We need a six-axis robot arm for small machining shops that can't get people to load lathes and mills all day. It also has to stack parts and hold them against a polishing belt. Payload is 20 kg, gripper included, with the load's centre up to 100 mm in front of the tool flange. Reach should be at least 1.4 m from the base axis to the wrist centre, with 290° of swing at the base. The three big axes should do 130°/s and the wrist axes 250°/s. Keep it under 220 kg so a customer's workshop hoist can set it down.

It bolts to our floor plates: four M16 on a 280 mm square. The tool side is ISO 9409-1-63-4-M6, because customers already own grippers. The cabinet is a separate job; it runs on 220 V and joins the base through two plug-in cables. Expect metal dust and some coolant splash. Keep cables off the front and off the side that stands next to the machine. If power fails the arm must hold its pose, and on Monday it must still know where it is without homing. If an axis runs away at full speed, something cheap should give, not the arm. A fitter must be able to take the forearm off without cutting a wire.

We'll build about 300 a year and I want parts and labour under €10,000, cabinet excluded. We're a machine builder with our own machining and assembly; castings come from an outside foundry. We can hob straight gears, but we can't grind teeth or cut bevel gears, so plan around that.

# The design

**1. What the load asks of each axis**

The worst pose is the arm level and straight, with 20 kg held 100 mm beyond the flange. I set the links at 170 mm ahead of J1, 765 mm from shoulder to elbow, then a 95 mm offset and 625 mm to the wrist centre. Reach is 170 + 765 + √(95² + 625²) = 1,567 mm. The flange is 190 mm further on.

- J2: the payload alone is 20 × 9.81 × 1.687 m = 331 N m. With the arm's own weight I estimate 900 N m.
- J3: the payload gives 196 N × 0.92 m = 180 N m, plus the forearm.
- J4 and J5: 196 N × 0.29 m = 57 N m, about 65 N m with the wrist.
- J1 carries no weight about its axis, only inertia: about 160 kg m² stretched out, an estimate.

**2. A plain serial arm, with one lower arm on one side**

A parallel link would let the J3 drive sit at the shoulder. That drive weighs about 15 kg, so moving it saves 15 × 9.81 × 0.765 = 113 N m of the 900. It costs extra rods and bearings and limits how far the arm folds. A J2 drive that carries the whole load is simpler.

A two-cheeked lower arm would have to straddle the 136 mm wide elbow box and need more bearings. One hollow arm, screwed straight to the reducer outputs, does with the reducers' own bearings.

**3. The base axis stays hollow**

A motor on the J1 axis would force the cables into an outside loop that follows the full swing. I put it 108 mm to the side. A 25-tooth pinion drives an 83-tooth gear, module 2, on a hollow 36.75:1 cycloidal reducer, and a fixed tube of 52 mm bore carries the harness.

At peak the tooth force is 1,850 / (122 × 0.8) / 0.025 m = 760 N. Over a 20 mm face that is about 56 MPa in bending and 470 MPa in contact, of some 300 and 700 that tempered steel bears. Such a load allows 42CrMo4 bought hardened and tempered, with hobbing as the last step: no heat distorts the teeth, so they need no grinding.

**4. A wrist without bevel gears**

Shafts nested through the forearm would need bevels, which we can't cut. Each wrist axis gets its own motor instead:

- J4's sits in the elbow box and drives a hollow strain-wave unit by belt, so wires pass through a tube of 27 mm bore.
- J5's lies across the fork, 180 mm behind the axis, and drives by belt. Placed on the axis outside the cheek, it would stand more than 210 mm from the middle plane; the cover now ends at 110 mm.
- J6's sits inside the wrist and drives directly.

**5. Drives: need against supply**

| Axis | Need, N m | Rated / peak, N m | Speed, °/s |
|---|---|---|---|
| J1 | inertia | 620 / 1,850 | 147 |
| J2 | about 900 | 1,078 / 2,400 | 148 |
| J3 | 180 plus forearm | 385 / 1,000 | 148 |
| J4 | about 65 | 99 / 280 | 300 |
| J5 | about 65 | 76 / 175 | 340 |
| J6 | load's side offset | 24 / 72 | 670 |

J2's motor could give 11.5 × 121 × 0.8 = 1,113 N m, so the reducer sets the limit. J1 reaches full speed in 160 × 2.57 / 1,850 = 0.22 s. J6 holds a load centred 24 / 196 = 0.12 m to the side of its axis.

**6. Iron below, aluminium above**

Pedestal and turret are ductile iron: they are stiff, and their weight loads no lifting axis. Lower arm, elbow, fork and wrist are A356-T6. In iron, with the same walls, they would weigh 2.6 times as much and use up J2's 178 N m of margin.

The lower arm's waist is a box of 122 × 64 mm with walls of 8 to 9 mm. With its corners rounded, J2's peak torque puts about 2,400 N m / 77,000 mm³ = 31 MPa on it, of about 60 that the alloy bears in fatigue.

**7. Joints that aluminium can hold**

Twelve M12 on a 125 mm circle hold the arm at J2: 12 × 65 kN × 0.15 × 0.0625 m = 7,300 N m before slip. A bare head would press 65 kN on 111 mm², 585 MPa, which sinks into A356. A steel ring 6.35 mm thick spreads this to about 96 MPa; A356 yields at about 165. J3, J4 and J5 have rings too.

The three cycloidal reducers are centred by their pilots. Their dowels enter radial slots, so they clock the joint without fighting the pilot.

**8. Stops that give before the arm does**

- J1: a mild-steel post bends. Estimate: 560 J within 40 kN.
- J2: an aluminium cup at each end of travel, 24 mm across with 2 mm walls, folds. It must first bear the drive and the weight, (2,400 + 900) / 0.15 m = 22 kN. It should fold at about 30 kN over 25 mm, which takes 750 J. The arm brings 640 J, and a drive that still pushes adds 2,400 × 0.025 / 0.15 = 400 J: the cup is too short.
- J3: a thick polyurethane block at each end of travel absorbs 105 J.

**9. Wires, power loss and position**

Every motor has a spring-applied brake and a multi-turn encoder. A lithium pack in the pedestal keeps the encoders counting.

The harness rises through J1, loops behind the shoulder into the lower arm on the J2 axis, and leaves on the J3 axis into the elbow. Two plug pairs under the J3 cover part it from the wrist harness.

**10. Making it**

- Eight casting patterns, all for sand. Steel dies for the six aluminium shapes would have to be paid back by 300 arms a year, which the cost aim doesn't allow. The shapes get mostly 1° of draft and 2 to 4 mm of stock on machined faces.
- The fork's two J5 seats are bored in line, and so are the wrist's.
- Collar, neck, adapter, stub shaft and tool flange are turned, then drilled.
- The J1 motor plate, J6 plate, elbow lid, J1 dog and the J1 and J3 stops are milled.
- Hub and hatch covers, J4 and J5 motor plates, pressure rings and gaskets are laser cut; the harness bracket is also bent.
- Buffers are sawn from bar.
- Bought: motors, reducers, bearings, belts, three pulleys, seals, sockets, glands and screws.

**11. Assembly and service**

1. Press the cable tube into the pedestal and fit the J1 stop.
2. Join the J1 gearing to the turret, lower both onto the pedestal and screw from below.
3. Fit the J1 and J2 drives, the J2 stops and the lower arm.
4. Build the elbow with its J3 and J4 drives on the bench, tension the J4 belt and hang the elbow on the arm.
5. Screw fork to neck and neck to J4; set the wrist between the cheeks, then its reducer and stub shaft.
6. Draw in the harnesses and close the hub and hatch covers. Fit the J6 and J5 drives, tension the J5 belt, grease J1 to J3 (J3's ports lie under its cover) and close the other covers, J3's in a bead of silicone.
7. Set each zero with a pin gauge in the reamed 3 mm holes.

A hatch in the elbow opens on the J4 belt and its jack screw. To open the J3 cover, the fitter slits its silicone with a blade, and lays a new bead when closing it.

**12. Check against the brief**

- Payload 20 kg at 100 mm: to be tested. The rated torques suffice at J2, J4 and J5; of these J5 is tightest, 76 against 65 N m. J3 has 385 − 180 = 205 N m left for the forearm, whose moment must still be added up. The reducers' tilting capacity is to be confirmed with their suppliers.
- Polishing: not shown. With the full load held out level, J5 has (76 − 65) / 0.29 = 38 N left to press upward with. Question to the buyer: how hard must the part be pressed?
- Reach: met, 1,567 mm.
- Base swing: met, 330°.
- Speeds: met at J1 (147°/s), J3 (148°/s), J4 (300°/s) and J6 (670°/s). J5 turns at 340°/s, but lifting the full load at 250°/s takes 65 × 4.36 / 0.75 = 380 W of its motor's 400 W; to be tested. J2 turns at 148°/s, but lifting the stretched arm at 130°/s takes 900 × 2.27 / 0.8 = 2.6 kW from a 1.8 kW motor. It can do so only in short bursts; to be tested. If it overheats, J2 needs a motor that keeps its 11.5 N m at that speed, 11.5 × 121 × 2.27 = 3.2 kW; its length and current are still to be checked.
- Mass: 170 kg estimated; to be weighed. Setting down by hoist: missed. The arm hangs from one lug on the turret, so a sling round the lower arm must steady it. That sling can slip: the turret needs a lifting bracket with its eye above the folded arm's centre of mass, which has to be worked out.
- Floor bolts, 220 V, two cables: met, by 18 mm holes on a 280 mm square, 220 V motors and two sockets.
- Tool flange: met at the bolt circle, 40 mm recess, dowel hole and 80 mm outer spigot. Without the spigot, a gripper that centres on it would need an adapter. It stands 6 mm high, which leaves the rim 13 mm thick.
- Cables off the front: met. Off the machine side: missed in part, as the short leads to the J1 and J2 motors run there, though no farther out than the J2 motor's end at 238 mm. Question to the buyer: may they stay, as the J2 motor itself stands there? On the lower arm's side the loops stand out to about 450 mm from the middle plane, and the cell must leave that room.
- Dust and splash: to be tested. The J3 cover has no opening, as mist would reach the plugs through it, and is sealed to the elbow with silicone: no screw stands near the plugs to squeeze a gasket. The J3 motor's heat under the closed cover must be tested.
- Holding pose: to be tested. Every motor has a brake, and J2's must hold about 900 / 121 = 7.4 N m. J4's and J5's act through belts, and a broken belt frees that axis. The manual has both belts renewed every 4,000 hours, about two years of single shifts, and forbids reaching under the wrist or its load. The belts' maker has to confirm the hours.
- Position kept without power: met while the pack is good. At the lead's 10 mA a 64-hour weekend takes 0.64 Ah of about 8.5; when to renew the pack must be worked out.
- Run-in at full speed: missed at J2, whose cups need more stroke. At J1 and J3 the drive's work must still be added. All three are then to be tested, above all the J2 cups' folding force. Missed too at J4 to J6, which have no mechanical stops. J4 and J5 need cheap stops that give, and J4's swing of ±190° must shrink to less than a full turn to make room for one; their blow has to be worked out. Question to the buyer: may J6, which no wire of the arm crosses, do without?
- Forearm off without cutting wires: met. Its harness unplugs under the J3 cover, and the plugs pass J4's 35 mm bore once the adapter and its tube are off.
- Cost: not costed. Sand castings, hobbed spur gears and catalogue drives serve it, but parts and labour must be priced against the €10,000 before release.

Other weak spots: the J5 reducer's M5 screws have only about 9 mm of thread in cast aluminium, stripping near 12 kN against up to 10 kN of preload, so they need a torque wrench at 8 N m. First castings need X-ray checks. The harnesses are wearing parts.

The model that follows has neither the lifting bracket nor longer J2 cups nor the J4 and J5 stops yet. Next:

1. Draw and load-test the lifting bracket, load-test the brakes and have the belts' hours confirmed; these hold up release.
2. Work out and draw the J4 and J5 stops and the longer J2 cups; these hold it up too.
3. Get the buyer's three answers, price parts and labour, and measure the J2 and J3 motors' heat on the first arm; these hold it up as well, as a no, a hard press, too high a cost or a hot motor changes the design.

design.py (build123d, millimetres) builds the pieces and their assembly, and ends with product, the parts list, where each made piece names the folder of its shop programs. Its other words: bodies: what moves as one, the first standing still; joins: how the copies of a body hold; joints: a tree, each at 0 in the pose drawn; couples: gears, screws, belts and cables; order: each copy with the way it comes from, and how far; show: about six seconds of the product at work; stands: false if it is held, hung or bolted down; mounted: what a wall, door or bench holds; yearly: how many are made in a year; spec: the ratings, loads, sizes and flows of such a product; drives: what moves each axis; tools: tool points with their payload; unit: two parts of one bought reducer or screw; harnesses: wires and cables with their ends, holds and runs, cut to length. Part 1 of 4:

FILE: design.py
"""Six-axis industrial robot arm for 20 kg. It faces -x; the lower arm is on the +y side."""

import math
from collections import namedtuple
from functools import cache

from build123d import *


# ---------------------------------------------------------------- skeleton and pose
J2_AHEAD, J2_HEIGHT, ARM_LENGTH, J4_OFFSET, FOREARM, HAND = 170, 500, 765, 95, 625, 190
ARM_LEAN, FOREARM_DIP, FOREARM_ROLL, WRIST_BEND = 33, 2.5, 3.5, 49

# ---------------------------------------------------------------- shop sizes
DRAFT, STOCK = 1, 3
TOOLING_D = 8  # holes by which the large castings are screwed down for machining
SLIP, PRESS, RUN = 0.02, 0.03, 0.1  # on the radius: a spigot's play, a press fit, the gap inside a bought unit
FLOAT = 1  # a support bearing's outer ring can slide so far in its H7 seat, as the reducer's own bearing locates the shaft
STRIP, LIGHT_PLATE, PLATE, HEAVY_PLATE = 1.52, 3.04, 4.76, 6.35
Metric = namedtuple("Metric", "pitch core clear sink head key")
METRIC = {3: Metric(0.5, 2.5, 3.4, 6.5, 5.5, 2.5), 4: Metric(0.7, 3.3, 4.5, 10, 7, 3), 5: Metric(0.8, 4.2, 5.5, 9.5, 8.5, 4),
          6: Metric(1, 5, 6.6, 11, 10, 5), 8: Metric(1.25, 6.8, 9, 14, 13, 6), 10: Metric(1.5, 8.5, 11, 17.5, 16, 8),
          12: Metric(1.75, 10.2, 13.5, 20, 18, 10), 16: Metric(2, 14, 17.5, 26, 24, 14), 32: Metric(1.5, 30.5, 0, 0, 0, 0)}
Key = namedtuple("Key", "width length sunk")  # DIN 6885 A, by the shaft's diameter
KEYS = {22: Key(6, 32, 3.5), 19: Key(6, 18, 3.5), 14: Key(5, 12, 3)}
CORD, GROOVE_WIDTH, GROOVE_DEPTH = 2, 2.7, 1.55  # O-rings in face grooves
GASKET, GASKET_GAP = 1, 0.8  # a cover's gasket, free and squeezed
BUFFER_SIDE, BUFFER, BUFFER_WEDGE = 20, 8, 14  # J1: the wedge's angle turns its face square to the blow
J2_BUFFER = 6
J3_BUFFER_SIDE, J3_BUFFER = 30, 22  # squeezed by half, it takes up a run-in at full speed and load (105 J) with under 25 kN
ZERO_D, ZERO_DEPTH = 3, 4.5  # mastering holes

# ---------------------------------------------------------------- pedestal and J1 (heights above the floor)
FOOT, FOOT_TOP, FOOT_PAD, FOOT_RELIEF, ANCHOR_PITCH, ANCHOR_PAD, ANCHOR_SEAT = 336, 22, 75, 6, 280, 54, 27
CONE_R, CONE_TOP, WAIST_R, PEDESTAL_TOP, PEDESTAL_WALL = 150, 155, 129, 211, 7
BOX_HALF, BOX_BACK, BOX_TOP, BOX_MID = 103, 224, 168, 95
BOX_WINDOW, DECK_UNDER, DECK_TOP, DECK_D = (170, 114, 8), 176, 200, 250
J1_SEAT, J1_CARRIER_D, J1_CARRIER_TOP = 195, 160, 276
J1_CASE_D, J1_CASE_UNDER, J1_CASE_SEAM, TURRET_UNDER = 244, 203, 222, 267
J1_SPIGOT_D, J1_SPIGOT = 200, 12
J1_TUBE_D, J1_TUBE_BORE, J1_TUBE_TOP = 58, 52, 343
J1_TUBE_GRIP, J1_SEAL_LAND = 17, 134  # below and above the reducer's seat
MODULE, PINION_TEETH, GEAR_TEETH, BACKLASH, GEAR_WIDTH = 2, 25, 83, 0.04, 20  # the teeth are finish-hobbed last, in steel that comes hardened and tempered
GEAR_SEAT, GEAR_UNDER, GEAR_BORE, GEAR_PILOT_D, SLEEVE_D = 290, 300, 62, 72, 100
GEAR_BEARING, GEAR_BEARING_SEAT, J1_SEAL, J1_SEAL_SEAT = (70, 90, 10), 332, (58, 72, 8), 342
J1_MOTOR_OFFSET, J1_MOTOR_ANGLE = MODULE * (PINION_TEETH + GEAR_TEETH) / 2, -72
PAD, PAD_UNDER, PAD_TOP, PAD_BORE, J1_PLATE, J1_PLATE_THICK = 136, 368, 383, 68, 140, 15
PINION_BOSS_R = 39
J1_STOP_X, J1_STOP_SEAT, J1_NOSE_HALF, J1_STOP_HALF, DOG_HALF = 200, 162, 9, 22, 18
# The stop's wide foot lies in a pocket over a beam, and the dog in a deep slot; each has screws on both sides against tipping. They bear 40 kN
J1_STOP_FOOT, J1_FOOT_THICK, J1_POCKET, BEAM_UNDER = (-60, -45, 16, 45), 18, 10, 139
DOG_SLOT, DOG_PAD_R, DOG_PAD_HALF, DOG_PAD_TOP = 12, 158, 38, 298
GUTTER_DRAINS = (70, 110)  # the gutter round the reducer drains outward at these angles, and the tooling holes in its floor are plugged
EARTH_POST, EARTH_POST_TOP = (-133, 97), 34  # the plant's earth strap is screwed to this post on the foot
J1_DRAIN_Z, J1_SUMP, J1_SUMP_DEPTH = 184, (72, 92), 3  # a ring groove under the reducer gathers the old grease

# ---------------------------------------------------------------- turret and J2 (y from the middle plane)
DRUM_R, DRUM_TOP, RIM_R, RIM_TOP, LUG_X, CABLE_HOLE = 131, 349, 148, 279, 72, 66
# Under the shoulder the drum's roof is doubled, and gussets beside the centre gear tie it to the flange
DRUM_FLOOR, DOUBLED_UNDER, DOUBLED_RAMP = 296, 326, (-66, -47)
GUSSET, GUSSET_ANGLES, GUSSET_FOOT_R, GUSSET_LEAN, GUSSET_FILLET = 24, (137, 180, 223), 107, 28, 4
# A cap in the turret's cable hole turns over the standing tube and its seal, and holds the conduit on the axis; its bore passes the plugs
CAP_GRIP, CAP_RIM, CAP_ROOF, CAP_BORE = 6, 1.5, 4, 44
SHOULDER_R, SHOULDER_FACE, SHOULDER_BOSS, SHOULDER_BACK = 131, -8, -21, 66
LIFTING_NEAR, LIFTING_FAR, LIFTING_D = -3, 14, 9
J2_MOTOR_SEAT, MOTOR_RECESS, J2_SEAT = -10, 133, 36
# Bosses keep the blind holes of the J2 motor and of the harness bracket out of the grease
J2_FLOOR, SCREW_BOSS_D, J2_BOSS_TOP, BRACKET_BOSS = 6, 20, 18, 5
# Each J2 stop is a thin cup of soft aluminium in a cast heel. It bears the drive's push and the arm's weight (22 kN), and folds at 29 to 32 kN over 25 mm,
# which takes up a run-in at full speed and load (640 J); it is then renewed. Its axis is square to the arm's pad half way through that stroke
J2_STOP_R, J2_STOP_Y, J2_STOP_ANGLES = 150, 96, (-162, 82)
CRUSH_D, CRUSH_BORE, CRUSH_LENGTH, CRUSH_END, CRUSH_SPIGOT_D, CRUSH_SPIGOT = 24, 20, 45, 6, 22, 8
HEEL_FACE, HEEL_BACK, HEEL_ROOT, HEEL_FACED, HEEL_TOP = 37, 78, 34, 78, 110
BRACKET_SEAT, BRACKET_BEND, J1_CLAMP_Y, J1_CLAMP_Z, J2_CLAMP_Y, J2_CLAMP_Z = 355, 6, -5, 490, 92, 470
# Corrugated polyamide conduits, bore and outside; a bundle that twists fills under half of its bore
MAIN_CONDUIT, ARM_CONDUIT, MOTOR_CONDUIT = (28, 35), (22, 28), (12, 16)
# Blocks of DIN 3015-1 groups 3 and 4: the main clamp grips the bundle itself, over the J1 axis, and the upper one the J2 conduit
Clamp = namedtuple("Clamp", "length width height pitch bore")
MAIN_CLAMP, UPPER_CLAMP, CLAMP_SPACER = Clamp(50, 30, 36, 33, 19), Clamp(59, 30, 42, 40, ARM_CONDUIT[1]), (6.4, 14, 35)
BRACKET_FACE = MAIN_CLAMP.height / 2 + CLAMP_SPACER[2]
GLAND_SIZE = 32  # its hole passes the largest plug of the harness

# Cycloidal reducers: z = 0 on the seat of the case's flange
Cycloid = namedtuple("Cycloid", "flange_d flange spigot_d spigot body output_d face")
J2_UNIT = Cycloid(244, 24, 200, 14, 58, 160, 66)
J3_UNIT = Cycloid(190, 20, 156, 16, 48, 120, 56)

# ---------------------------------------------------------------- lower arm
ARM_FOOT_R, ARM_HEAD_R, ARM_WAIST, ARM_WAIST_AT, ARM_EDGE = 97, 78, 61, 430, 10
ARM_NEAR, ARM_FAR, ARM_WALL, HUB_FLOOR, HUB_FACE, HUB_PILOT = 112, 176, 8, 123, 180, 4
ARM_MID = (ARM_NEAR + ARM_FAR) / 2
ARM_PAD_FACE, J3_STOP_SEAT, J3_STOP_THICK, J3_STOP_RADII, J3_STOP_ANGLES = 86, 106, 32, (105, 140), (-8.5, 37.5)
J3_STOP_WALL, J3_STOP_R, J3_DOWEL_ANGLES = 22, 121, (7, 22.5)
BULKHEAD, BULKHEAD_WINDOW = (141, 164), (-18, 132, 18, 164, 10)  # it carries the J2 pad into all four walls
TIE_SEAT, TIE_BOSSES, TIE_FACED_D, TIE_REACH = 141, [(12, -19), (12, 19)], 64, 50  # a plate in each hub, to which the harness is tied
# Steel rings spread the preload of the joints' screws to under 100 MPa on the aluminium: bore and outside
PRESSURE_RINGS, J5_PRESSURE_RING, RING_SEAT = {2: (100, 150), 3: (68, 112), 4: (44, 83)}, (24, 59), 121

# ---------------------------------------------------------------- elbow (from the J3 axis)
ELBOW_HALF, ELBOW_FRONT, ELBOW_BACK, ELBOW_TOP, ELBOW_BEVEL, ELBOW_WALL, BARREL_R = 68, -175, 23, 227, 24, 8, 102
LID_UNDER, LID_THICK, RIDGES, RIDGE_TOP = 104, 8, (-118, -49), 238
J3_MOTOR_SEAT, J3_MOTOR_ROOM_D, J3_FLOOR, J3_SEAT, J3_PORT_R, J3_PORT_SUNK = -4, 168, 18, 40, 67, 5
# The lugs that meet the J3 stop have flared roots, stand on a doubled wall, and are tied together by a web
LUG_RADII, LUG_ANGLES, LUG_TOP, LUG_BACKING, LUG_WEB = (103, 136), ((110, 123), (156.5, 169)), 102, 12, 6.5
ELBOW_BAR = (-127, 52, 100)  # the end of a cast arm behind the hatch; the harness is tied to its tongue
COVER_SEAT, COVER_R, COVER_DEPTH, COVER_BEVEL, COVER_WALL = -70, 100, 135, 29, 4.5
LOBE_ANGLE, LOBE_REACH, LOBE_R = 150, 140, 40
LOBE_HOLE, GROMMET_D, GROMMET_THICK = 134, 55, 8
GROMMET_HOLES = {"Arm": (13, (0, 12)), "Wrist": (8, (0, -12))}  # by harness: diameter and place
FLUTE_CIRCLE, FLUTE_ANGLES = 188, [LOBE_ANGLE - 180 + 47.5 * k for k in range(-2, 3)]
# A hatch in the far wall (x, z) opens on the J4 belt, its jack screw and the J4 motor's sockets
HATCH_SEAT, ELBOW_GLAND = 72, (-116, 102)
HATCH = [(-170, 60, 6), (-96, 60, 6), (-52, 196, 6), (-170, 196, 6)]
HATCH_WINDOW = [(-159, 71, 8), (-104, 71, 8), (-67, 185, 8), (-119, 185, 8), (-119, 126, 3), (-159, 126, 8)]
HATCH_SPOTS = [(-164, 66), (-100, 66), (-80, 128), (-60, 190), (-112, 190), (-164, 190), (-164, 128)]

# ---------------------------------------------------------------- J4 (distances ahead of the J3 axis)
J4_SEAT, J4_BOSS_R, COLLAR_D, COLLAR_END, NECK_START, NECK_FLANGE_END, NECK_D, NECK_END = 211, 78, 148, 250, 251, 276, 100, 335
J4_FLANGE_D, J4_FLANGE, J4_PILOT_D, J4_OUTPUT_D, J4_FACE = 138, 20, 100, 110, 253
J4_INPUT_D, J4_INPUT_BORE, J4_INPUT_END = 46, 36, 165
ADAPTER_D, ADAPTER_END, NECK_BORE, NECK_WEB, NECK_PILOT_D = 140, 264, 84, 16, 48
J4_TUBE_D, J4_TUBE_BORE, J4_TUBE_END, J4_LEDGE = 31, 27, 131, 130
BELT_PITCH, PITCH_LINE, BELT_BACK = 5, 0.57, 1.7  # HTD 5M
TOOTH_DEPTH, ROOT_R, TIP_R, FLANK = 2.2, 1.65, 0.48, 8  # the HTD 5M groove: its depth, its radii and the flare of each flank
JACK_RAMP, JACK_Y, JACK_Z = 14, 68.1, 134  # a screw lifts the J4 motor plate by a 45 degree ramp on its corner
J4_TEETH, J4_CENTRES, J4_BELT_WIDTH, J5_TEETH, J5_BELT_WIDTH = (30, 36), 77.3, 15, 24, 12

# ---------------------------------------------------------------- fork, wrist and flange (from the wrist centre)
OVAL_R, OVAL_CENTRES, CHEEK_IN, CHEEK_OUT, THROAT, ROOT_HALF, ROOT_HIGH = 75, 180, 57, 90, 118, 62, 60
ROOT_END, ROOT_WALL, BRIDGE_R = FOREARM - NECK_END, 16, 73
OVAL_RIM, OVAL_CROWN, CROWN = 11, 19.5, (282, 122)
POCKET_R, J5_SEAT, J5_MOTOR_SEAT = 60, 67, 74
# Size 25 strain-wave units of the full-length series, z = 0 on the back of the flange. J5's is 52 long in its housing and 72 over its input shaft,
# and reaches into the wrist; J6's is 46 long and 52 over its wave generator, and reaches into the tool flange
Wave = namedtuple("Wave", "back body face")
WAVES = {5: Wave(7, 40, 45), 6: Wave(10, 31, 36)}
WAVE_FLANGE_D, WAVE_FLANGE = 110, 10
WAVE_BODY_D, WAVE_OUTPUT_D, WAVE_PILOT_D, WAVE_PILOT, WAVE_BACK_D = 86, 72, 80, 4, 60
J5_SPIGOT_D, J5_SPIGOT, J5_CIRCLE, CUP_D, CUP_FLOOR, CUP_WALL = 24, 4, 42, 89, 10, 7  # the wrist's cup round the J5 reducer
STUB_BEARING, STUB_BEARING_SEAT, STUB_PILOT_D, STUB_BORE, STUB_LENGTH = (80, 100, 10), 60, 62, 52, 18
WRIST_HALF, WRIST_BARREL_R, WRIST_R, WRIST_BLEND, WRIST_END, EAR_R, EAR_HALF, J6_SEAT = 55, 65, 63, 30, 132, 70, 22, 144
J6_PILOT_D, J6_PLATE_SPIGOT, J6_SEAL = 88, 8, (25, 35, 5)
FINGER_ANGLE, FINGER_R, FINGER_SWEEP, FINGER_WIDTH = 98, 35, (-70, 10), 10  # the curved bracket on the stub shaft, where the J5 coil is tied
WRIST_GROMMET_HOLE = (6.2, (14, -10))  # a grommet in the stub shaft keeps the slack of the J6 leads inside the wrist
RING_END, FLANGE_D, FLANGE_THICK = 170, 130, 19
TOOL_CIRCLE, TOOL_RECESS, TOOL_DEPTH, TOOL_DOWEL = 63, 40, 7, 6  # ISO 9409-1-63-4-M6
TOOL_SPIGOT_D, TOOL_SPIGOT = 80, 6  # its outer spigot; the rim lies so far behind the face
J5_FACE, CUP_STEP = (J5_SEAT + WAVE_FLANGE - z for z in (WAVES[5].face, WAVES[5].body + 1.5))

# Servo motors: z = 0 on the flange, the shaft toward +z. The shaft is plain from its shoulder to its reach; hub: where its gear or pulley begins
Motor = namedtuple("Motor", "frame flange body length cap pilot_d pilot circle shaft_d shoulder hub reach socket")
J1_SERVO = Motor(130, 14, 177, 217, 100, 110, 5, 145, 22, 8, 8, 55, 127)
J2_SERVO = Motor(130, 14, 188, 228, 100, 110, 5, 145, 22, 8, 8, 55, 145)
J3_SERVO = Motor(110, 12, 152, 188, 84, 95, 5, 130, 19, 8, 8, 45, 112)
J4_SERVO = Motor(80, 7, 112, 140, 70, 70, 3, 90, 19, 3, 13, 35, 68)
J5_SERVO = Motor(60, 6, 112, 138, 54, 50, 3, 70, 14, 3, 13, 30, 144)
J6_SERVO = Motor(60, 6, 74, 100, 54, 50, 3, 70, 14, 3, 3.5, 30, 111)
J6_ROOM_END = WRIST_END - J6_PLATE_SPIGOT - J6_SERVO.length - 1.5  # from the wrist centre to the room for the J6 motor

# ---------------------------------------------------------------- connector plate (y, and z from the box's middle)
Socket = namedtuple("Socket", "at length pitch window")
POWER_SOCKET = Socket((22, 28), 113, 103, 82)  # heavy-duty housing, size 16B
SIGNAL_SOCKET = Socket((22, -28), 93, 83, 62)  # heavy-duty housing, size 10B
BOARD, BOARD_AT, BOARD_HOLES, SPACER = (40, 64, 1.6), (-60, 20), (31, 55), 6
BATTERY_AT, BATTERY_PITCH = (-56, -36), 46
EARTH_SIZE, EARTH_LENGTH, EARTH_BOSS_D, TERMINAL = 4, 6, 13, 1


class Chamfer(float):
    """The size of a corner that is cut off straight, where a plain number would round it."""


LEAD = Chamfer(0.6)
EDGE_BREAK = 0.3  # the edges of faced seats and rims are broken by so much, which is not drawn


def polar(r, angle, centre=(0, 0)):
    return centre[0] + r * math.cos(math.radians(angle)), centre[1] + r * math.sin(math.radians(angle))


def ring(d, count, first=0):
    return [polar(d / 2, first + 360 * k / count) for k in range(count)]


def grid(width, height, centre=(0, 0)):
    return [(centre[0] + i * width / 2, centre[1] + j * height / 2) for i, j in ((-1, -1), (1, -1), (1, 1), (-1, 1))]


def up(frame, z, turn=0):
    return frame * Pos(0, 0, z) * Rot(0, 0, turn)


def down(frame, z, turn=0):
    return frame * Pos(0, 0, z) * Rot(180, 0, 0) * Rot(0, 0, turn)


def point(frame, x=0, y=0, z=0):
    return [round(v, 4) for v in (frame * Pos(x, y, z)).position]


def way(frame, x=0, y=0, z=1):
    return [round(v, 7) for v in ((frame * Pos(x, y, z)).position - frame.position).normalized()]


# ---------------------------------------------------------------- frames of the links, and of the joints (z along the axis)
FLOOR = Location()
SHOULDER = Pos(-J2_AHEAD, 0, J2_HEIGHT)
ARM = SHOULDER * Rot(0, ARM_LEAN, 0)
ELBOW = ARM * Pos(0, 0, ARM_LENGTH) * Rot(0, -ARM_LEAN - FOREARM_DIP, 0)
FORK = ELBOW * Pos(-FOREARM, 0, J4_OFFSET) * Rot(-FOREARM_ROLL, 0, 0)
WRIST = FORK * Rot(0, -WRIST_BEND, 0)
TO_FAR, TO_NEAR, TO_FRONT, TO_BACK = Rot(-90, 0, 0), Rot(90, 0, 0), Rot(0, -90, 0), Plane.YZ.location
J1_MOTOR_XY = polar(J1_MOTOR_OFFSET, J1_MOTOR_ANGLE)
J1_DRIVE = Pos(*J1_MOTOR_XY)
J2, J2_OUT = SHOULDER * TO_FAR, ARM * TO_FAR
J3, J3_OUT = ELBOW * TO_FAR, ARM * Pos(0, 0, ARM_LENGTH) * TO_FAR
J4_IN_ELBOW = Pos(0, 0, J4_OFFSET) * TO_FRONT
J4 = ELBOW * J4_IN_ELBOW
J4_OUT, J4_DRIVE = up(J4, 0, FOREARM_ROLL), J4 * Pos(J4_CENTRES, 0)
J5, J5_OUT, J5_DRIVE = FORK * TO_NEAR, WRIST * TO_NEAR, FORK * Pos(OVAL_CENTRES, 0, 0) * TO_NEAR
J6 = WRIST * TO_FRONT
# The faces that covers close, each on a gasket
SEAT_AT = {"Connector": Pos(BOX_BACK, 0, BOX_MID) * TO_BACK, "Shoulder hub": up(J2_OUT, HUB_FACE), "Elbow hub": up(J3_OUT, HUB_FACE),
           "Lid": ELBOW * Pos(ELBOW_BACK, 0, LID_UNDER) * TO_BACK, "Hatch": up(J3, HATCH_SEAT)}
OVAL_AT = [FORK * Pos(OVAL_CENTRES / 2, 0, 0) * up(side, CHEEK_OUT) for side in (TO_NEAR, TO_FAR)]
IN_GAP, ON_GASKET = Pos(0, 0, (GASKET_GAP - GASKET) / 2), Pos(0, 0, GASKET_GAP)
PANEL = SEAT_AT["Connector"] * ON_GASKET
SERVOS = {1: J1_SERVO, 2: J2_SERVO, 3: J3_SERVO, 4: J4_SERVO, 5: J5_SERVO, 6: J6_SERVO}
MOTOR_AT = {1: down(J1_DRIVE, PAD_TOP + J1_PLATE_THICK, 90), 2: up(J2, J2_MOTOR_SEAT, -90), 3: up(J3, J3_MOTOR_SEAT, -LOBE_ANGLE),
            4: up(J4_DRIVE, J4_LEDGE - HEAVY_PLATE, 180), 5: up(J5_DRIVE, J5_MOTOR_SEAT), 6: up(J6, WRIST_END - J6_PLATE_SPIGOT, 90)}
ROTOR_AT = {**MOTOR_AT, 1: down(J1_DRIVE, PAD_TOP + J1_PLATE_THICK, -J1_MOTOR_ANGLE)}
HUB_AT = {n: up(ROTOR_AT[n], m.hub) for n, m in SERVOS.items()}
HUB = {n: m.reach - m.hub + 0.5 for n, m in SERVOS.items()}  # each hub stands proud of its shaft
J2_HEELS = [(SHOULDER * Rot(0, a, 0) * Pos(0, 0, J2_STOP_R), hand) for a, hand in zip(J2_STOP_ANGLES, (-1, 1))]
J2_STOP_AT = [at * Pos(hand * HEEL_FACE, J2_STOP_Y) * Rot(0, -90 * hand, 0) for at, hand in J2_HEELS]
TIE_AT = [up(J2_OUT, TIE_SEAT, -90), up(J3_OUT, TIE_SEAT, 90)]
J3_STOP_AT = down(J3_OUT, J3_STOP_SEAT, -90)
GLAND_AT = [SEAT_AT[seat] * ON_GASKET * Pos(x, -z, PLATE) for seat, (x, z) in (("Shoulder hub", (0, 0)), ("Elbow hub", (0, 0)), ("Hatch", ELBOW_GLAND))]
JACK_AT = J3 * Pos(HEAVY_PLATE / 2 - J4_LEDGE, -JACK_Z)
GROMMET_AT = down(J3, ELBOW_WALL - ELBOW_HALF, LOBE_ANGLE) * Pos(LOBE_HOLE, 0)
WRIST_GROMMET_AT = up(WRIST * TO_FAR, WRIST_HALF - 2)
# Bare seats for earth wires; the other links are earthed through the motors that they carry
EARTH_AT = {"Pedestal": up(SEAT_AT["Connector"], -22) * Pos(62, -46), "Lower arm": up(J2_OUT, HUB_FLOOR + 2) * Pos(-28, 20), "Connector plate": down(PANEL * Pos(76, -30), 0, 180)}
# A wedge buffer's x points away from the joint's axis
BUFFER_AT = [Pos(RIM_R, 0, 252) * up(side, J1_NOSE_HALF) for side in (TO_NEAR, TO_FAR)]
J3_BUFFER_AT = [up(J3_STOP_AT, J3_STOP_THICK / 2, a) * Pos(sum(J3_STOP_RADII) / 2, 0) * side for a, side in zip(J3_STOP_ANGLES, (TO_NEAR, TO_FAR))]

PLACE = {
    "Pedestal": FLOOR, "Turret": FLOOR, "Lower arm": ARM, "Elbow housing": ELBOW, "Fork": FORK, "Wrist body": WRIST,
    "Connector plate": PANEL, "Power socket": PANEL * Pos(*POWER_SOCKET.at, PLATE), "Signal socket": PANEL * Pos(*SIGNAL_SOCKET.at, PLATE),
    "Battery board": down(PANEL * Pos(*BOARD_AT), -SPACER), "Battery clip": down(PANEL * Pos(*BATTERY_AT), 0),
    "J1 stop": Pos(J1_STOP_X, 0, J1_STOP_SEAT), "J1 dog": Pos(-RIM_R, 0, TURRET_UNDER), "J1 cable tube": up(FLOOR, J1_SEAT),
    "J1 reducer carrier": up(FLOOR, J1_SEAT), "J1 reducer case": up(FLOOR, TURRET_UNDER), "J1 reducer input": up(FLOOR, GEAR_SEAT),
    "Centre gear": up(FLOOR, GEAR_SEAT, J1_MOTOR_ANGLE), "J1 pinion": HUB_AT[1], "Pinion washer": up(HUB_AT[1], HUB[1]),
    "J1 motor plate": up(J1_DRIVE, PAD_TOP), "Harness bracket": up(FLOOR, BRACKET_SEAT), "J1 cap": up(FLOOR, DRUM_TOP), "Tie plate": TIE_AT[0],
    "Main clamp": Pos(BRACKET_FACE, J1_CLAMP_Y, J1_CLAMP_Z) * up(TO_FRONT, CLAMP_SPACER[2], 90), "Upper clamp": Pos(BRACKET_FACE + PLATE, J2_CLAMP_Y, J2_CLAMP_Z) * up(TO_BACK, 0, 90),
    "J2 reducer case": up(J2, J2_SEAT), "J2 reducer output": up(J2_OUT, J2_SEAT), "J2 reducer input": HUB_AT[2], "J2 stop": J2_STOP_AT[0],
    "J3 reducer case": up(J3, J3_SEAT), "J3 reducer output": up(J3_OUT, J3_SEAT), "J3 reducer input": HUB_AT[3], "J3 stop": J3_STOP_AT,
    "J2 pressure ring": up(J2_OUT, RING_SEAT), "J3 pressure ring": up(J3_OUT, RING_SEAT), "J4 pressure ring": down(J4_OUT, NECK_END - NECK_WEB),
    "Shoulder hub cover": SEAT_AT["Shoulder hub"] * ON_GASKET, "Elbow hub cover": SEAT_AT["Elbow hub"] * ON_GASKET,
    "J3 cover": down(J3, COVER_SEAT), "Elbow lid": SEAT_AT["Lid"] * ON_GASKET, "Hatch cover": SEAT_AT["Hatch"] * ON_GASKET,
    **{f"{name} gasket": at * IN_GAP for name, at in SEAT_AT.items()}, "Oval gasket": OVAL_AT[0] * IN_GAP,
    "J4 reducer case": up(J4, J4_SEAT), "J4 reducer output": up(J4_OUT, J4_FACE), "J4 reducer input": up(J4, J4_INPUT_END),
    "J4 collar": up(J4, J4_SEAT), "J4 adapter": up(J4_OUT, J4_FACE), "J4 cable tube": up(J4_OUT, J4_FACE), "Neck": up(J4_OUT, ADAPTER_END),
    "J4 motor plate": down(J4_DRIVE, J4_LEDGE), "J4 motor pulley": HUB_AT[4], "J4 driven pulley": down(J4, J4_INPUT_END),
    "J5 reducer case": down(J5, J5_SEAT + WAVE_FLANGE), "J5 reducer output": down(J5_OUT, J5_SEAT + WAVE_FLANGE), "J5 reducer input": up(J5, J5_MOTOR_SEAT),
    "J5 motor plate": MOTOR_AT[5], "J5 motor pulley": HUB_AT[5], "J5 driven pulley": up(J5, J5_MOTOR_SEAT + J5_SERVO.hub), "J5 pressure ring": down(J5_OUT, J5_FACE - CUP_FLOOR),
    "Stub shaft": down(J5_OUT, -WRIST_HALF), "Wrist cable bracket": down(J5_OUT, -WRIST_HALF - STUB_LENGTH - SPACER, FINGER_ANGLE), "Oval cover": OVAL_AT[0] * ON_GASKET,
    "J6 plate": up(J6, WRIST_END), "J6 reducer case": up(J6, J6_SEAT), "J6 reducer output": up(J6, J6_SEAT), "J6 reducer input": HUB_AT[6],
    "J6 ring": up(J6, J6_SEAT + WAVE_FLANGE), "Tool flange": up(J6, J6_SEAT + WAVES[6].face),
    **{f"J{n} motor": at for n, at in MOTOR_AT.items()}, **{f"J{n} motor shaft": at for n, at in ROTOR_AT.items()},
}

# ---------------------------------------------------------------- fastenings
# at: on the tapped face, z toward the heads; grip: from there to the heads; sunk: the counterbore above them;
# wall: the thread goes through a wall so thick
Screws = namedtuple("Screws", "at spots size length grip through into sunk wall drilled", defaults=(0, 0, 0))
CENTRE, ANCHORS, DECK_HOLES = [(0, 0)], grid(ANCHOR_PITCH, ANCHOR_PITCH), ring(208, 3, 60)
ARM_TOOLING = grid(88, ARM_LENGTH - 184, (0, ARM_LENGTH / 2 + 8))
# Two screws under the J3 stop shut the holes for a hose clip
BLANKING_SCREW, BLANKING_AT = (4, 6), [down(J3_OUT, ARM_NEAR) * Pos(x, -146) for x in (-33, 33)]
OVAL_SPOTS = [*grid(120, 134), (-154, 0), (154, 0)]
J4_SLOTS, J5_SLOTS = grid(36, 96, (-3, 0)), grid(36, 90, (-10, 0))
SLOT_WASHER = (5.3, 10, 1)  # ISO 7089 M5, hardened to 300 HV: one bridges each slot of the motor plates under the screw's head
J2_RING, J5_RING = ring(223, 12), ring(J5_CIRCLE, 10)
SCREWS = {
    "connector plate": Screws(SEAT_AT["Connector"], grid(184, 128) + [(0, -64), (0, 64)], 5, 12, GASKET_GAP + PLATE, ["Connector plate", "Connector gasket"], "Pedestal"),
    "power socket": Screws(PLACE["Power socket"], grid(POWER_SOCKET.pitch, 32), 4, 10, 5, ["Power socket"], "Connector plate", wall=PLATE),
    "signal socket": Screws(PLACE["Signal socket"], grid(SIGNAL_SOCKET.pitch, 32), 4, 10, 5, ["Signal socket"], "Connector plate", wall=PLATE),
    "board": Screws(up(PLACE["Battery board"], -SPACER), grid(*BOARD_HOLES), 3, 12, SPACER + BOARD[2], [], "Connector plate", wall=PLATE),
    "battery": Screws(PLACE["Battery clip"], ring(BATTERY_PITCH, 2), 3, 12, 7.5, ["Battery clip"], "Connector plate", wall=PLATE),
    "J1 stop": Screws(PLACE["J1 stop"], CENTRE, 16, 60, 41, ["J1 stop"], "Pedestal", sunk=18, wall=J1_STOP_SEAT - BEAM_UNDER),
    "J1 stop's foot": Screws(PLACE["J1 stop"], grid(44, 66, (-24, 0)), 10, 25, 7.5, ["J1 stop"], "Pedestal", sunk=11.5, wall=J1_STOP_SEAT - BEAM_UNDER),
    "J1 carrier": Screws(down(FLOOR, J1_SEAT), ring(125, 9, 10), 12, 35, 17, ["Pedestal"], "J1 reducer carrier", sunk=3),
    "J1 case": Screws(down(FLOOR, TURRET_UNDER), ring(222, 12, 15 - J1_MOTOR_ANGLE), 10, 40, 24, ["J1 reducer case"], "Turret", sunk=41),
    "J1 dog": Screws(down(PLACE["J1 dog"], DOG_SLOT), grid(14, 15, (5.5, 0)), 8, 40, 28, ["J1 dog"], "Turret", wall=DOG_PAD_TOP - TURRET_UNDER - DOG_SLOT),
    "centre gear": Screws(PLACE["Centre gear"], ring(88, 6), 5, 30, 22, ["Centre gear"], "J1 reducer input", sunk=9),
    "pinion": Screws(up(ROTOR_AT[1], J1_SERVO.reach), CENTRE, 6, 20, 3.5, ["Pinion washer"], "J1 motor shaft"),
    "J1 motor": Screws(PLACE["J1 motor plate"], ring(J1_SERVO.circle, 4, 45), 8, 40, J1_PLATE_THICK + J1_SERVO.flange, ["J1 motor"], "Turret", wall=PAD_TOP - PAD_UNDER),
    "bracket": Screws(PLACE["Harness bracket"], [(88, 3), (88, 48)], 6, 16, PLATE, ["Harness bracket"], "Turret"),
    "main clamp": Screws(up(PLACE["Main clamp"], -CLAMP_SPACER[2]), ring(MAIN_CLAMP.pitch, 2), 6, 80, CLAMP_SPACER[2] + MAIN_CLAMP.height, ["Main clamp"], "Harness bracket", wall=PLATE),
    "upper clamp": Screws(PLACE["Upper clamp"], ring(UPPER_CLAMP.pitch, 2), 6, 50, UPPER_CLAMP.height, ["Upper clamp"], "Harness bracket", wall=PLATE),
    "J2 case": Screws(up(J2, J2_SEAT), [J2_RING[k] for k in (0, 2, 3, 6, 7, 8, 9, 10, 11)], 10, 40, J2_UNIT.flange, ["J2 reducer case"], "Turret", drilled=J2_SEAT - SHOULDER_FACE + 1),
    "J2 case at the ribs": Screws(up(J2, J2_SEAT), [J2_RING[k] for k in (1, 4, 5)], 10, 40, J2_UNIT.flange, ["J2 reducer case"], "Turret"),
    "J2 motor": Screws(down(MOTOR_AT[2], 0), ring(J2_SERVO.circle, 4, 45), 8, 30, J2_SERVO.flange, ["J2 motor"], "Turret"),
    "J2 input": Screws(up(ROTOR_AT[2], J2_SERVO.reach), CENTRE, 6, 50, 38, ["J2 reducer input"], "J2 motor shaft"),
    "J2 output": Screws(up(J2_OUT, J2_SEAT + J2_UNIT.face), ring(125, 12, 15), 12, 45, RING_SEAT + HEAVY_PLATE - J2_SEAT - J2_UNIT.face, ["Lower arm", "J2 pressure ring"], "J2 reducer output"),
    "shoulder tie": Screws(TIE_AT[0], TIE_BOSSES, 5, 12, LIGHT_PLATE, ["Tie plate"], "Lower arm"),
    "elbow tie": Screws(TIE_AT[1], TIE_BOSSES, 5, 12, LIGHT_PLATE, [], "Lower arm"),
    "shoulder hub cover": Screws(SEAT_AT["Shoulder hub"], ring(2 * ARM_FOOT_R - 22, 6), 5, 16, GASKET_GAP + PLATE, ["Shoulder hub cover", "Shoulder hub gasket"], "Lower arm"),
    "elbow hub cover": Screws(SEAT_AT["Elbow hub"], ring(2 * ARM_HEAD_R - 22, 6), 5, 16, GASKET_GAP + PLATE, ["Elbow hub cover", "Elbow hub gasket"], "Lower arm"),
    "J3 stop": Screws(J3_STOP_AT, [polar(J3_STOP_R, a) for a in (-1, 15)], 8, 40, 22, ["J3 stop"], "Lower arm", sunk=11, wall=J3_STOP_WALL),
    "J3 case": Screws(up(J3, J3_SEAT), ring(175, 12, 15), 8, 35, J3_UNIT.flange, ["J3 reducer case"], "Elbow housing"),
    "J3 motor": Screws(down(MOTOR_AT[3], 0), ring(J3_SERVO.circle, 4, 45), 8, 25, J3_SERVO.flange, ["J3 motor"], "Elbow housing"),
    "J3 input": Screws(up(ROTOR_AT[3], J3_SERVO.reach), CENTRE, 6, 50, 38, ["J3 reducer input"], "J3 motor shaft"),
    "J3 output": Screws(up(J3_OUT, J3_SEAT + J3_UNIT.face), ring(90, 8, 22.5), 10, 50, RING_SEAT + HEAVY_PLATE - J3_SEAT - J3_UNIT.face, ["Lower arm", "J3 pressure ring"], "J3 reducer output"),
    "J3 cover": Screws(PLACE["J3 cover"], [polar(FLUTE_CIRCLE / 2, a) for a in FLUTE_ANGLES], 4, 16, 7, ["J3 cover"], "Elbow housing", wall=10),
    "elbow lid": Screws(SEAT_AT["Lid"], grid(126, 80, (0, 51)), 4, 12, GASKET_GAP + 3.5, ["Elbow lid", "Lid gasket"], "Elbow housing", sunk=5.5),
    "hatch": Screws(SEAT_AT["Hatch"], [(x, -z) for x, z in HATCH_SPOTS], 4, 12, GASKET_GAP + PLATE, ["Hatch cover", "Hatch gasket"], "Elbow housing"),
    "J4 collar": Screws(up(J4, J4_SEAT), ring(126, 12, 15), 5, 40, 30, ["J4 collar", "J4 reducer case"], "Elbow housing", sunk=10),
    "J4 adapter": Screws(PLACE["J4 adapter"], ring(70, 8), 6, 20, ADAPTER_END - J4_FACE, ["J4 adapter"], "J4 reducer output"),
    "J4 driven pulley": Screws(PLACE["J4 driven pulley"], ring(41, 6), 3, 30, 24, ["J4 driven pulley"], "J4 reducer input"),
    "J4 motor": Screws(down(MOTOR_AT[4], 0), ring(J4_SERVO.circle, 4, 45), 5, 12, J4_SERVO.flange, ["J4 motor"], "J4 motor plate", wall=HEAVY_PLATE),
    "J4 motor plate": Screws(PLACE["J4 motor plate"], J4_SLOTS, 5, 16, HEAVY_PLATE + SLOT_WASHER[2], [], "Elbow housing"),
    "neck": Screws(PLACE["Neck"], ring(126, 8), 5, 16, 6.5, ["Neck"], "J4 adapter", sunk=6.5, wall=ADAPTER_END - NECK_START),
    "fork": Screws(down(J4_OUT, NECK_END), ring(64, 8, 22.5), 8, 40, NECK_WEB + HEAVY_PLATE, ["Neck", "J4 pressure ring"], "Fork", wall=ROOT_WALL),
    # The J5 case's screws take the whole depth of the cheek, and are tightened crosswise to 8 N m
    "J5 case": Screws(up(J5, J5_SEAT), ring(98, 8, 22.5), 5, 20, WAVE_FLANGE, ["J5 reducer case"], "Fork", wall=J5_SEAT - CHEEK_IN),
    "J5 output": Screws(down(J5_OUT, J5_FACE), J5_RING[1:5] + J5_RING[6:], 6, 25, CUP_FLOOR + PLATE, ["Wrist body", "J5 pressure ring"], "J5 reducer output"),
    "stub shaft": Screws(PLACE["Stub shaft"], ring(71, 6, 18), 4, 25, STUB_LENGTH, ["Stub shaft"], "Wrist body", wall=12),
    "wrist bracket": Screws(up(PLACE["Wrist cable bracket"], -SPACER), [polar(FINGER_R, a) for a in (-60, -40)], 3, 12, SPACER + STRIP, ["Wrist cable bracket"], "Stub shaft"),
    "J5 motor": Screws(down(MOTOR_AT[5], 0), ring(J5_SERVO.circle, 4, 45), 4, 10, J5_SERVO.flange, ["J5 motor"], "J5 motor plate", wall=PLATE),
    "J5 motor plate": Screws(PLACE["J5 motor plate"], J5_SLOTS, 5, 16, PLATE + SLOT_WASHER[2], [], "Fork", wall=J5_MOTOR_SEAT - CHEEK_IN + 1),
    "near cover": Screws(OVAL_AT[0], OVAL_SPOTS, 5, 16, GASKET_GAP + 5, ["Oval cover", "Oval gasket"], "Fork", sunk=10),
    "far cover": Screws(OVAL_AT[1], OVAL_SPOTS, 5, 16, GASKET_GAP + 5, [], "Fork"),
    "J6 plate": Screws(PLACE["J6 plate"], grid(124, 26), 5, 16, 6.5, ["J6 plate"], "Wrist body", sunk=6.5),
    "J6 motor": Screws(down(MOTOR_AT[6], 0), ring(J6_SERVO.circle, 4, 45), 4, 12, J6_SERVO.flange, ["J6 motor"], "J6 plate"),
    "J6 input": Screws(up(ROTOR_AT[6], J6_SERVO.reach), CENTRE, 4, 16, 4, ["J6 reducer input"], "J6 motor shaft"),
    "J6 ring": Screws(up(J6, J6_SEAT), ring(98, 8, 22.5), 5, 30, 20, ["J6 ring", "J6 reducer case"], "J6 plate", sunk=7, wall=J6_SEAT - WRIST_END),
    "tool flange": Screws(PLACE["Tool flange"], ring(62, 4, 20) + ring(62, 4, -20), 5, 12, 4.5, ["Tool flange"], "J6 reducer output", sunk=6.5),
}

# Dowels are twice as long as thick: those of 6 clock the main joints, those of 12 take the blow on the J3 stop. The tapped piece grips the pin,
# but at J5 the wrist does, for a press would load that reducer's bearing
Dowel = namedtuple("Dowel", "joint at d pressed_into")
DOWELS = [Dowel(name, up(SCREWS[name].at, 0, angle) * Pos(r, 0), d, "Wrist body" if name == "J5 output" else SCREWS[name].into) for name, d, r, angle in
          [("J1 carrier", 6, 62.5, 190), ("J2 output", 6, 45, 0), ("J3 output", 6, 30, 0), ("neck", 6, 47, 22.5), ("fork", 6, 32, 0),
           ("J5 output", 6, J5_CIRCLE / 2, 0), *(("J3 stop", 12, J3_STOP_R, a) for a in J3_DOWEL_ANGLES)]]
# A cycloidal reducer is centred by its pilot alone: its dowel enters a radial slot in the casting, and only clocks it
SLOTTED, DOWEL_SLOT_LENGTH, DOWEL_SLOT_WIDTH, DOWEL_SLOT_DEPTH = ("J1 carrier", "J2 output", "J3 output"), 8, 6 + 2 * SLIP, 6.5

# Mastering: a reamed hole on each side of every joint. A gauge with two pins enters both when the axis is at zero
# (arm ahead and upright, forearm level, wrist straight). Piece, the joint's frame on it, angle, radius, place along the axis
ZEROS = [("Pedestal", FLOOR, 30, WAIST_R + 0.5, 194), ("Turret", FLOOR, 30, RIM_R, TURRET_UNDER + 4),
         ("Turret", J2, 125, SHOULDER_R, 58), ("Lower arm", J2_OUT, 125, ARM_FOOT_R, ARM_NEAR + 14),
         ("Lower arm", J3_OUT, 0, ARM_HEAD_R, ARM_NEAR + 14), ("Elbow housing", J3, 0, BARREL_R, 34),
         ("J4 collar", J4, 90, COLLAR_D / 2, COLLAR_END - 5), ("Neck", J4_OUT, 90, COLLAR_D / 2, ADAPTER_END + 5),
         ("Fork", J5, 90, OVAL_R, -CHEEK_IN - 10), ("Wrist body", J5_OUT, 90, WRIST_BARREL_R, 8 - WRIST_HALF),
         ("J6 ring", J6, 90, WAVE_FLANGE_D / 2, RING_END - 6), ("Tool flange", J6, 90, FLANGE_D / 2, RING_END + 7)]

# Ports M8: the mouth, the piece, and the length of the way in. The last opens into the dry room of the J4 belt, the others into a gear case
PORTS = [(J1_DRIVE * Pos(0, -45, 312) * TO_NEAR, "Turret", 16), (down(J2, SHOULDER_BOSS) * Pos(0, 80), "Turret", 41),
         (down(J2, SHOULDER_BOSS) * Pos(0, -80), "Turret", 41), *((down(MOTOR_AT[3], J3_PORT_SUNK) * Pos(0, y), "Elbow housing", 19) for y in (-J3_PORT_R, J3_PORT_R)),
         (ELBOW * Pos(-193, 0, 187) * TO_FRONT, "Elbow housing", 28)]
# J1's grease goes in at the nipple, down through the reducer and out at the drain; the first port only vents the gears' room at the first filling
NIPPLE_AT = J1_DRIVE * Pos(-PINION_BOSS_R, 0, 358) * TO_FRONT
DRAIN_AT = Pos(0, WAIST_R + 1, J1_DRAIN_Z) * TO_FAR

# O-rings, each inside its ring of screws: the piece that carries it, the face with its groove, and its bore.
# A motor's ring goes round its pilot, and lies in a step at the mouth of the pilot's bore
ORINGS = {"J1 reducer carrier": (down(FLOOR, J1_SEAT), 100), "J1 reducer case": (up(FLOOR, TURRET_UNDER), 202), "J2 reducer case": (down(J2, J2_SEAT), 202),
          "J2 reducer output": (SCREWS["J2 output"].at, 66), "J3 reducer case": (down(J3, J3_SEAT), 158), "J3 reducer output": (SCREWS["J3 output"].at, 44),
          "J1 motor plate": (down(J1_DRIVE, PAD_TOP), 100), "J6 plate": (up(J6, J6_SEAT), 84), "Tool flange": (down(PLACE["Tool flange"], 0), 44),
          **{f"J{n} motor": (up(MOTOR_AT[n], GROOVE_DEPTH), SERVOS[n].pilot_d) for n in (1, 2, 3)}}

# Pulleys: teeth, where the teeth begin and end, the keyed bore, and whether it has two flanges
Pulley = namedtuple("Pulley", "teeth start end bore flanged")
PULLEYS = {"J4 motor pulley": Pulley(J4_TEETH[0], 5, HUB[4], J4_SERVO.shaft_d, True), "J5 motor pulley": Pulley(J5_TEETH, 2.5, HUB[5] - 1, J5_SERVO.shaft_d, True),
           "J5 driven pulley": Pulley(J5_TEETH, 1.5, HUB[5], J5_SERVO.shaft_d, False)}
HOLLOW_PULLEY = Pulley(J4_TEETH[1], 6, SCREWS["J4 driven pulley"].grip, J4_INPUT_BORE - 1, False)
SET_SCREW, JACK_SCREW, PORT_PLUG, DRAIN_PLUG = (4, 6), (6, 20), (8, 8), (12, 12)  # thread and length


def radial(frame, angle, r, z):
    """A frame that looks outward from another's axis."""
    return up(frame, z, angle) * Pos(r, 0) * TO_BACK


def pulley_radius(teeth):
    return round(teeth * BELT_PITCH / (2 * math.pi) - PITCH_LINE, 2)


# kind: drill, flat (a counterbore), tap or ream; the hole goes along -z of its frame; drilled: the core hole's depth
Drilling = namedtuple("Drilling", "at kind d depth drilled", defaults=(0,))


def plain(at, spots, d, depth, kind="drill"):
    return [Drilling(at * Pos(*spot), kind, d, depth, depth + (kind == "ream")) for spot in spots]


def tapped(at, spots, size, thread, drilled=0):
    depth = thread + 2 * METRIC[size].pitch
    return [Drilling(at * Pos(*spot), "tap", size, depth, max(drilled, depth + 2 * METRIC[size].pitch)) for spot in spots]

OTHER_HOLES = {
    "Pedestal": [*plain(down(FLOOR, 0), ANCHORS, 18, ANCHOR_SEAT + 3),
                 *plain(up(FLOOR, FOOT_TOP), [(x, FOOT / 2 - 16) for x in (-103, 103)], TOOLING_D, 27), *plain(up(FLOOR, DECK_TOP + 2), DECK_HOLES, TOOLING_D, 16),
                 *(h for a in GUTTER_DRAINS for h in plain(radial(FLOOR, a, WAIST_R + 0.5, DECK_TOP + 3), CENTRE, 5, 5.5)),
                 *plain(up(FLOOR, J1_SEAT), [(0, sum(J1_SUMP) / 4)], 9, J1_SEAT - J1_DRAIN_Z, "flat"), *tapped(DRAIN_AT, CENTRE, DRAIN_PLUG[0], 12, 92),
                 *tapped(up(FLOOR, EARTH_POST_TOP), [EARTH_POST], 6, 10)],
    "J1 stop": [h for side in (TO_NEAR, TO_FAR) for h in plain(PLACE["J1 stop"] * Pos(-15, 0, 37) * up(side, J1_STOP_HALF), ring(20, 2), 8.5, 7)],
    "Turret": [*plain(down(J2, LIFTING_NEAR - 1), [(0, 157), (0, 140)], LIFTING_D, 20), *tapped(down(J2, 22), [(151, -33), (171, -33)], 5, 16), *tapped(down(J2, 22), [(141, -4)], 8, 10),
               *(h for at in J2_STOP_AT for h in plain(at, CENTRE, CRUSH_SPIGOT_D, HEEL_BACK - HEEL_FACE, "ream")),
               *tapped(NIPPLE_AT, CENTRE, 8, 8), *tapped(radial(FLOOR, 200, DRUM_R, 288), CENTRE, 4, 6), *plain(up(FLOOR, 287), [(x, 138) for x in (-LUG_X, LUG_X)], TOOLING_D, 25)],
    "J1 motor plate": plain(up(J1_DRIVE, PAD_TOP + J1_PLATE_THICK), SCREWS["J1 motor"].spots, METRIC[8].clear, J1_PLATE_THICK + 0.5),
    "Lower arm": [*tapped(down(J2_OUT, ARM_PAD_FACE), [(14, 152)], 10, 10), *plain(down(J2_OUT, ARM_NEAR), ARM_TOOLING, TOOLING_D, ARM_FAR - ARM_NEAR + 1),
                  *(h for at in BLANKING_AT for h in tapped(at, CENTRE, BLANKING_SCREW[0], ARM_WALL))],
    **{cover: tapped(at, CENTRE, GLAND_SIZE, PLATE) for cover, at in zip(("Shoulder hub cover", "Elbow hub cover", "Hatch cover"), GLAND_AT)},
    **{name: [h for a in (0, 90) for h in tapped(radial(PLACE[name], a, pulley_radius(p.teeth), (p.start + p.end) / 2), CENTRE, SET_SCREW[0], pulley_radius(p.teeth) - p.bore / 2)]
       for name, p in PULLEYS.items()},
    "Elbow housing": [*tapped(up(JACK_AT, HATCH_SEAT), CENTRE, JACK_SCREW[0], 12), *tapped(down(J3, COVER_SEAT - 2), [(-115, 133), (-86, 133)], 6, 5),
                      *tapped(up(ELBOW, RIDGE_TOP), [(x, y) for x in RIDGES for y in (-44, 44)], 8, 9), *plain(up(PLACE["J4 motor plate"], STOCK), J4_SLOTS, 20, STOCK, "flat")],
    "Tool flange": [*tapped(up(J6, HAND), ring(TOOL_CIRCLE, 4, 45), 6, 10), *tapped(up(J6, HAND - TOOL_SPIGOT), ring(110, 8, 22.5), 6, 6), *plain(up(J6, HAND), [(TOOL_CIRCLE / 2, 0)], TOOL_DOWEL, 11, "ream")],
}


def holes(piece):
    """Every drilled hole of a piece, in the piece's own coordinates."""
    found = list(OTHER_HOLES.get(piece, []))
    for s in SCREWS.values():
        if piece in s.through:
            found += plain(up(s.at, s.grip + s.sunk), s.spots if s.sunk else [], METRIC[s.size].sink, s.sunk, "flat")
            found += plain(up(s.at, s.grip), s.spots, METRIC[s.size].clear, s.grip + 0.5)
        if piece == s.into:
            found += tapped(s.at, s.spots, s.size, s.wall or math.ceil(s.length - s.grip), s.drilled)
    for joint, at, d, pressed_into in DOWELS:
        reamed = d - 0.02 if piece == pressed_into else d + 0.02
        if piece == SCREWS[joint].into:
            found += plain(at, CENTRE, reamed, d + 0.5, "ream")
        if piece in SCREWS[joint].through[:1] and joint not in SLOTTED:
            found += plain(down(at, 0), CENTRE, reamed, d + 0.5, "ream")
    if piece == "Connector plate":
        found += tapped(down(EARTH_AT[piece], -PLATE), CENTRE, EARTH_SIZE, PLATE)
    elif piece in EARTH_AT:
        found += plain(up(EARTH_AT[piece], STOCK), CENTRE, EARTH_BOSS_D + 1, STOCK, "flat") + tapped(EARTH_AT[piece], CENTRE, EARTH_SIZE, EARTH_LENGTH)
    for at, owner, length in PORTS:
        if piece == owner:
            found += tapped(at, CENTRE, 8, 8, length)
    return [h._replace(at=PLACE[piece].inverse() * h.at) for h in found]


def zero_holes(piece):
    return [h for owner, *place in ZEROS if owner == piece for h in plain(PLACE[piece].inverse() * radial(*place), CENTRE, ZERO_D, ZERO_DEPTH, "ream")]


def dowel_slots(piece):
    """The mouths of the piece's slots for dowels; x points away from the joint's axis."""
    return [PLACE[piece].inverse() * down(pin.at, 0) for pin in DOWELS if pin.joint in SLOTTED and piece == SCREWS[pin.joint].through[0]]


def core_diameter(hole):
    return METRIC[hole.d].core if hole.kind == "tap" else round(hole.d - (0.5 if hole.d > 13 else 0.2), 1) if hole.kind == "ream" else hole.d


# ---------------------------------------------------------------- sketches and features
def outline(corners):
    """A face through corners (x, y); a third number rounds that corner, or cuts it off if it is a Chamfer."""
    spots, pieces = [Vector(*c[:2]) for c in corners], []
    for k, corner in enumerate(corners):
        here, size = spots[k], corner[2] if len(corner) > 2 else 0
        back, on = (spots[k - 1] - here).normalized(), (spots[(k + 1) % len(spots)] - here).normalized()
        if not size:
            pieces.append([here])
        elif isinstance(size, Chamfer):
            pieces.append([here + back * size, here + on * size])
        else:
            half = math.radians(back.get_angle(on)) / 2
            leg, rise = size / math.tan(half), size / math.sin(half) - size
            pieces.append([here + back * leg, here + (back + on).normalized() * rise, here + on * leg])
    edges = []
    for piece, following in zip(pieces, pieces[1:] + pieces[:1]):
        if len(piece) > 1:
            edges.append(Edge.make_line(*piece) if len(piece) == 2 else Edge.make_three_point_arc(*piece))
        if (following[0] - piece[-1]).length > 1e-6:
            edges.append(Edge.make_line(piece[-1], following[0]))
    face = Face(Wire(edges))
    return face if face.normal_at().Z > 0 else outline(corners[::-1])


def oblong(x0, y0, x1, y1, corner=0):
    return outline([(x0, y0, corner), (x1, y0, corner), (x1, y1, corner), (x0, y1, corner)])


def centred(width, height, corner=0, at=(0, 0)):
    return oblong(at[0] - width / 2, at[1] - height / 2, at[0] + width / 2, at[1] + height / 2, corner)


def disc(d, at=(0, 0)):
    return Pos(*at) * Face(Wire.make_circle(d / 2))


def level(z):
    return Plane.XY.offset(z)


def side(y):
    """The plane at y, drawn in x and z; it looks toward -y."""
    return Plane.XZ.offset(-y)


def across(x):
    """The plane at x, drawn in y and z; it looks toward +x."""
    return Plane.YZ.offset(x)


def prism(sketch, plane, start, end, taper=0, mode=Mode.ADD):
    """Extrudes a sketch from one level, side or across plane to another."""
    step = plane(end).origin - plane(start).origin
    faces = [face if face.normal_at().dot(step) > 0 else -face for face in (plane(start) * sketch).faces()]
    extrude(Sketch(faces), step.length, taper=taper, mode=mode)


def drafted(sketch, plane, start, parting, end, edge=0):
    """A body that tapers both ways from a mould's parting, its two outer rims rounded by edge."""
    with BuildPart() as body:
        prism(sketch, plane, parting, start, DRAFT)
        prism(sketch, plane, parting, end, DRAFT)
        if edge:
            ends = body.faces().filter_by(plane(parting))
            fillet(ends.edges(), edge)
    return body.part


def spin(profile, frame=FLOOR, mode=Mode.ADD):
    """Revolves a profile of corners (radius, z) about the frame's z."""
    revolve(frame * (Plane.XZ * outline(profile)), Axis(frame), mode=mode)


def sleeve(bore, d, z0, z1, corner=0):
    return [(bore / 2, z0, bore and corner), (d / 2, z0, corner), (d / 2, z1, corner), (bore / 2, z1, bore and corner)]


def recess(frame, d, depth):
    """A bore with a lead-in, down from the frame's face."""
    spin([(0, -depth), (d / 2, -depth), (d / 2, -LEAD), (d / 2 + LEAD, 0), (0, 0)], frame, Mode.SUBTRACT)


def motor_seats(frame, m, depth):
    """The step for a motor's O-ring, and the bore for its pilot."""
    return [(frame, m.pilot_d + 2 * GROOVE_WIDTH, GROOVE_DEPTH), (up(frame, -GROOVE_DEPTH), m.pilot_d, depth - GROOVE_DEPTH)]


def spot_face(frame, d, height=STOCK + 2):
    spin(sleeve(0, d, 0, height), frame, Mode.SUBTRACT)


def dowel_slot(wider=0):
    return centred(DOWEL_SLOT_LENGTH + 2 * wider, DOWEL_SLOT_WIDTH + 2 * wider, DOWEL_SLOT_WIDTH / 2 + wider)


def drill(piece):
    """Drills, counterbores, taps and reams the piece's holes, and cuts its dowel slots and its O-ring groove."""
    cuts = {True: [], False: []}
    for h in holes(piece) + zero_holes(piece):
        r = core_diameter(h) / 2
        tip = 0 if h.kind == "flat" else r / math.tan(math.radians(59))
        step = [(h.d / 2, -h.depth), (r, -h.depth)] if h.drilled > h.depth else []
        profile = Plane.XZ * outline([(0, 0), (h.d / 2, 0), *step, (r, -h.drilled), (0, -h.drilled - tip)])
        cuts[h.kind == "flat"].append(h.at * Solid.revolve(profile, 360, Axis.Z))
    for solids in filter(None, cuts.values()):
        add(solids, mode=Mode.SUBTRACT)
    for at in dowel_slots(piece):
        extrude(at * dowel_slot(), -DOWEL_SLOT_DEPTH, mode=Mode.SUBTRACT)
        extrude(down(at, 0) * dowel_slot(LEAD), LEAD, taper=45, mode=Mode.SUBTRACT)
    if piece in ORINGS and not piece.endswith("motor"):
        at, bore = ORINGS[piece]
        spin(sleeve(bore + CORD - GROOVE_WIDTH, bore + CORD + GROOVE_WIDTH, -GROOVE_DEPTH, 0), PLACE[piece].inverse() * at, Mode.SUBTRACT)


def keyway_reach(shaft_d):
    return shaft_d / 2 + KEYS[shaft_d].width - KEYS[shaft_d].sunk + 0.3


def keyway(shaft_d, z0, z1):
    half = KEYS[shaft_d].width / 2
    prism(oblong(0, -half, keyway_reach(shaft_d), half), level, z0, z1, mode=Mode.SUBTRACT)


def key_seat(m):
    """Where the key lies in a motor's shaft."""
    key = KEYS[m.shaft_d]
    return Pos(m.shaft_d / 2 - key.sunk, 0, (m.hub + m.reach) / 2) * Rot(0, 90, 0)


def gear_outline(teeth):
    """Involute teeth of 20 degrees, one of them on +x."""
    pitch = MODULE * teeth / 2
    base, root, tip = pitch * math.cos(math.radians(20)), pitch - 1.25 * MODULE, pitch + MODULE

    def involute(r):
        pressure = math.acos(min(base / r, 1))
        return math.tan(pressure) - pressure

    def half(r):
        return math.degrees((math.pi * MODULE / 2 - BACKLASH) / (2 * pitch) + involute(pitch) - involute(r))

    start, edges = max(base, root), []
    radii = [start + (tip - start) * f for f in (0, 0.1, 0.3, 0.6, 1)]
    for a in (360 * k / teeth for k in range(teeth)):
        for hand in (-1, 1):
            edges.append(Edge.make_spline([Vector(*polar(r, a + hand * half(r))) for r in radii]))
            if start > root:
                edges.append(Edge.make_line(polar(root, a + hand * half(root)), polar(start, a + hand * half(start))))
        edges.append(Edge.make_three_point_arc(polar(tip, a - half(tip)), polar(tip, a), polar(tip, a + half(tip))))
        edges.append(Edge.make_three_point_arc(polar(root, a + half(root)), polar(root, a + 180 / teeth), polar(root, a + 360 / teeth - half(root))))
    return Face(Wire.combine(edges)[0])


# ---------------------------------------------------------------- pedestal
# Each casting is its skin less its room (the core, with its prints); both carry the stock that make_... cuts off.
PEDESTAL_SEATS = [(up(FLOOR, PEDESTAL_TOP), DECK_D, PEDESTAL_TOP - DECK_TOP), (up(FLOOR, DECK_TOP), J1_CARRIER_D, DECK_TOP - J1_SEAT),
                  (up(FLOOR, J1_SEAT), J1_TUBE_D, J1_SEAT - DECK_UNDER + 1)]
STOP_POCKET = Pos(J1_STOP_X, 0) * oblong(*J1_STOP_FOOT, 8)
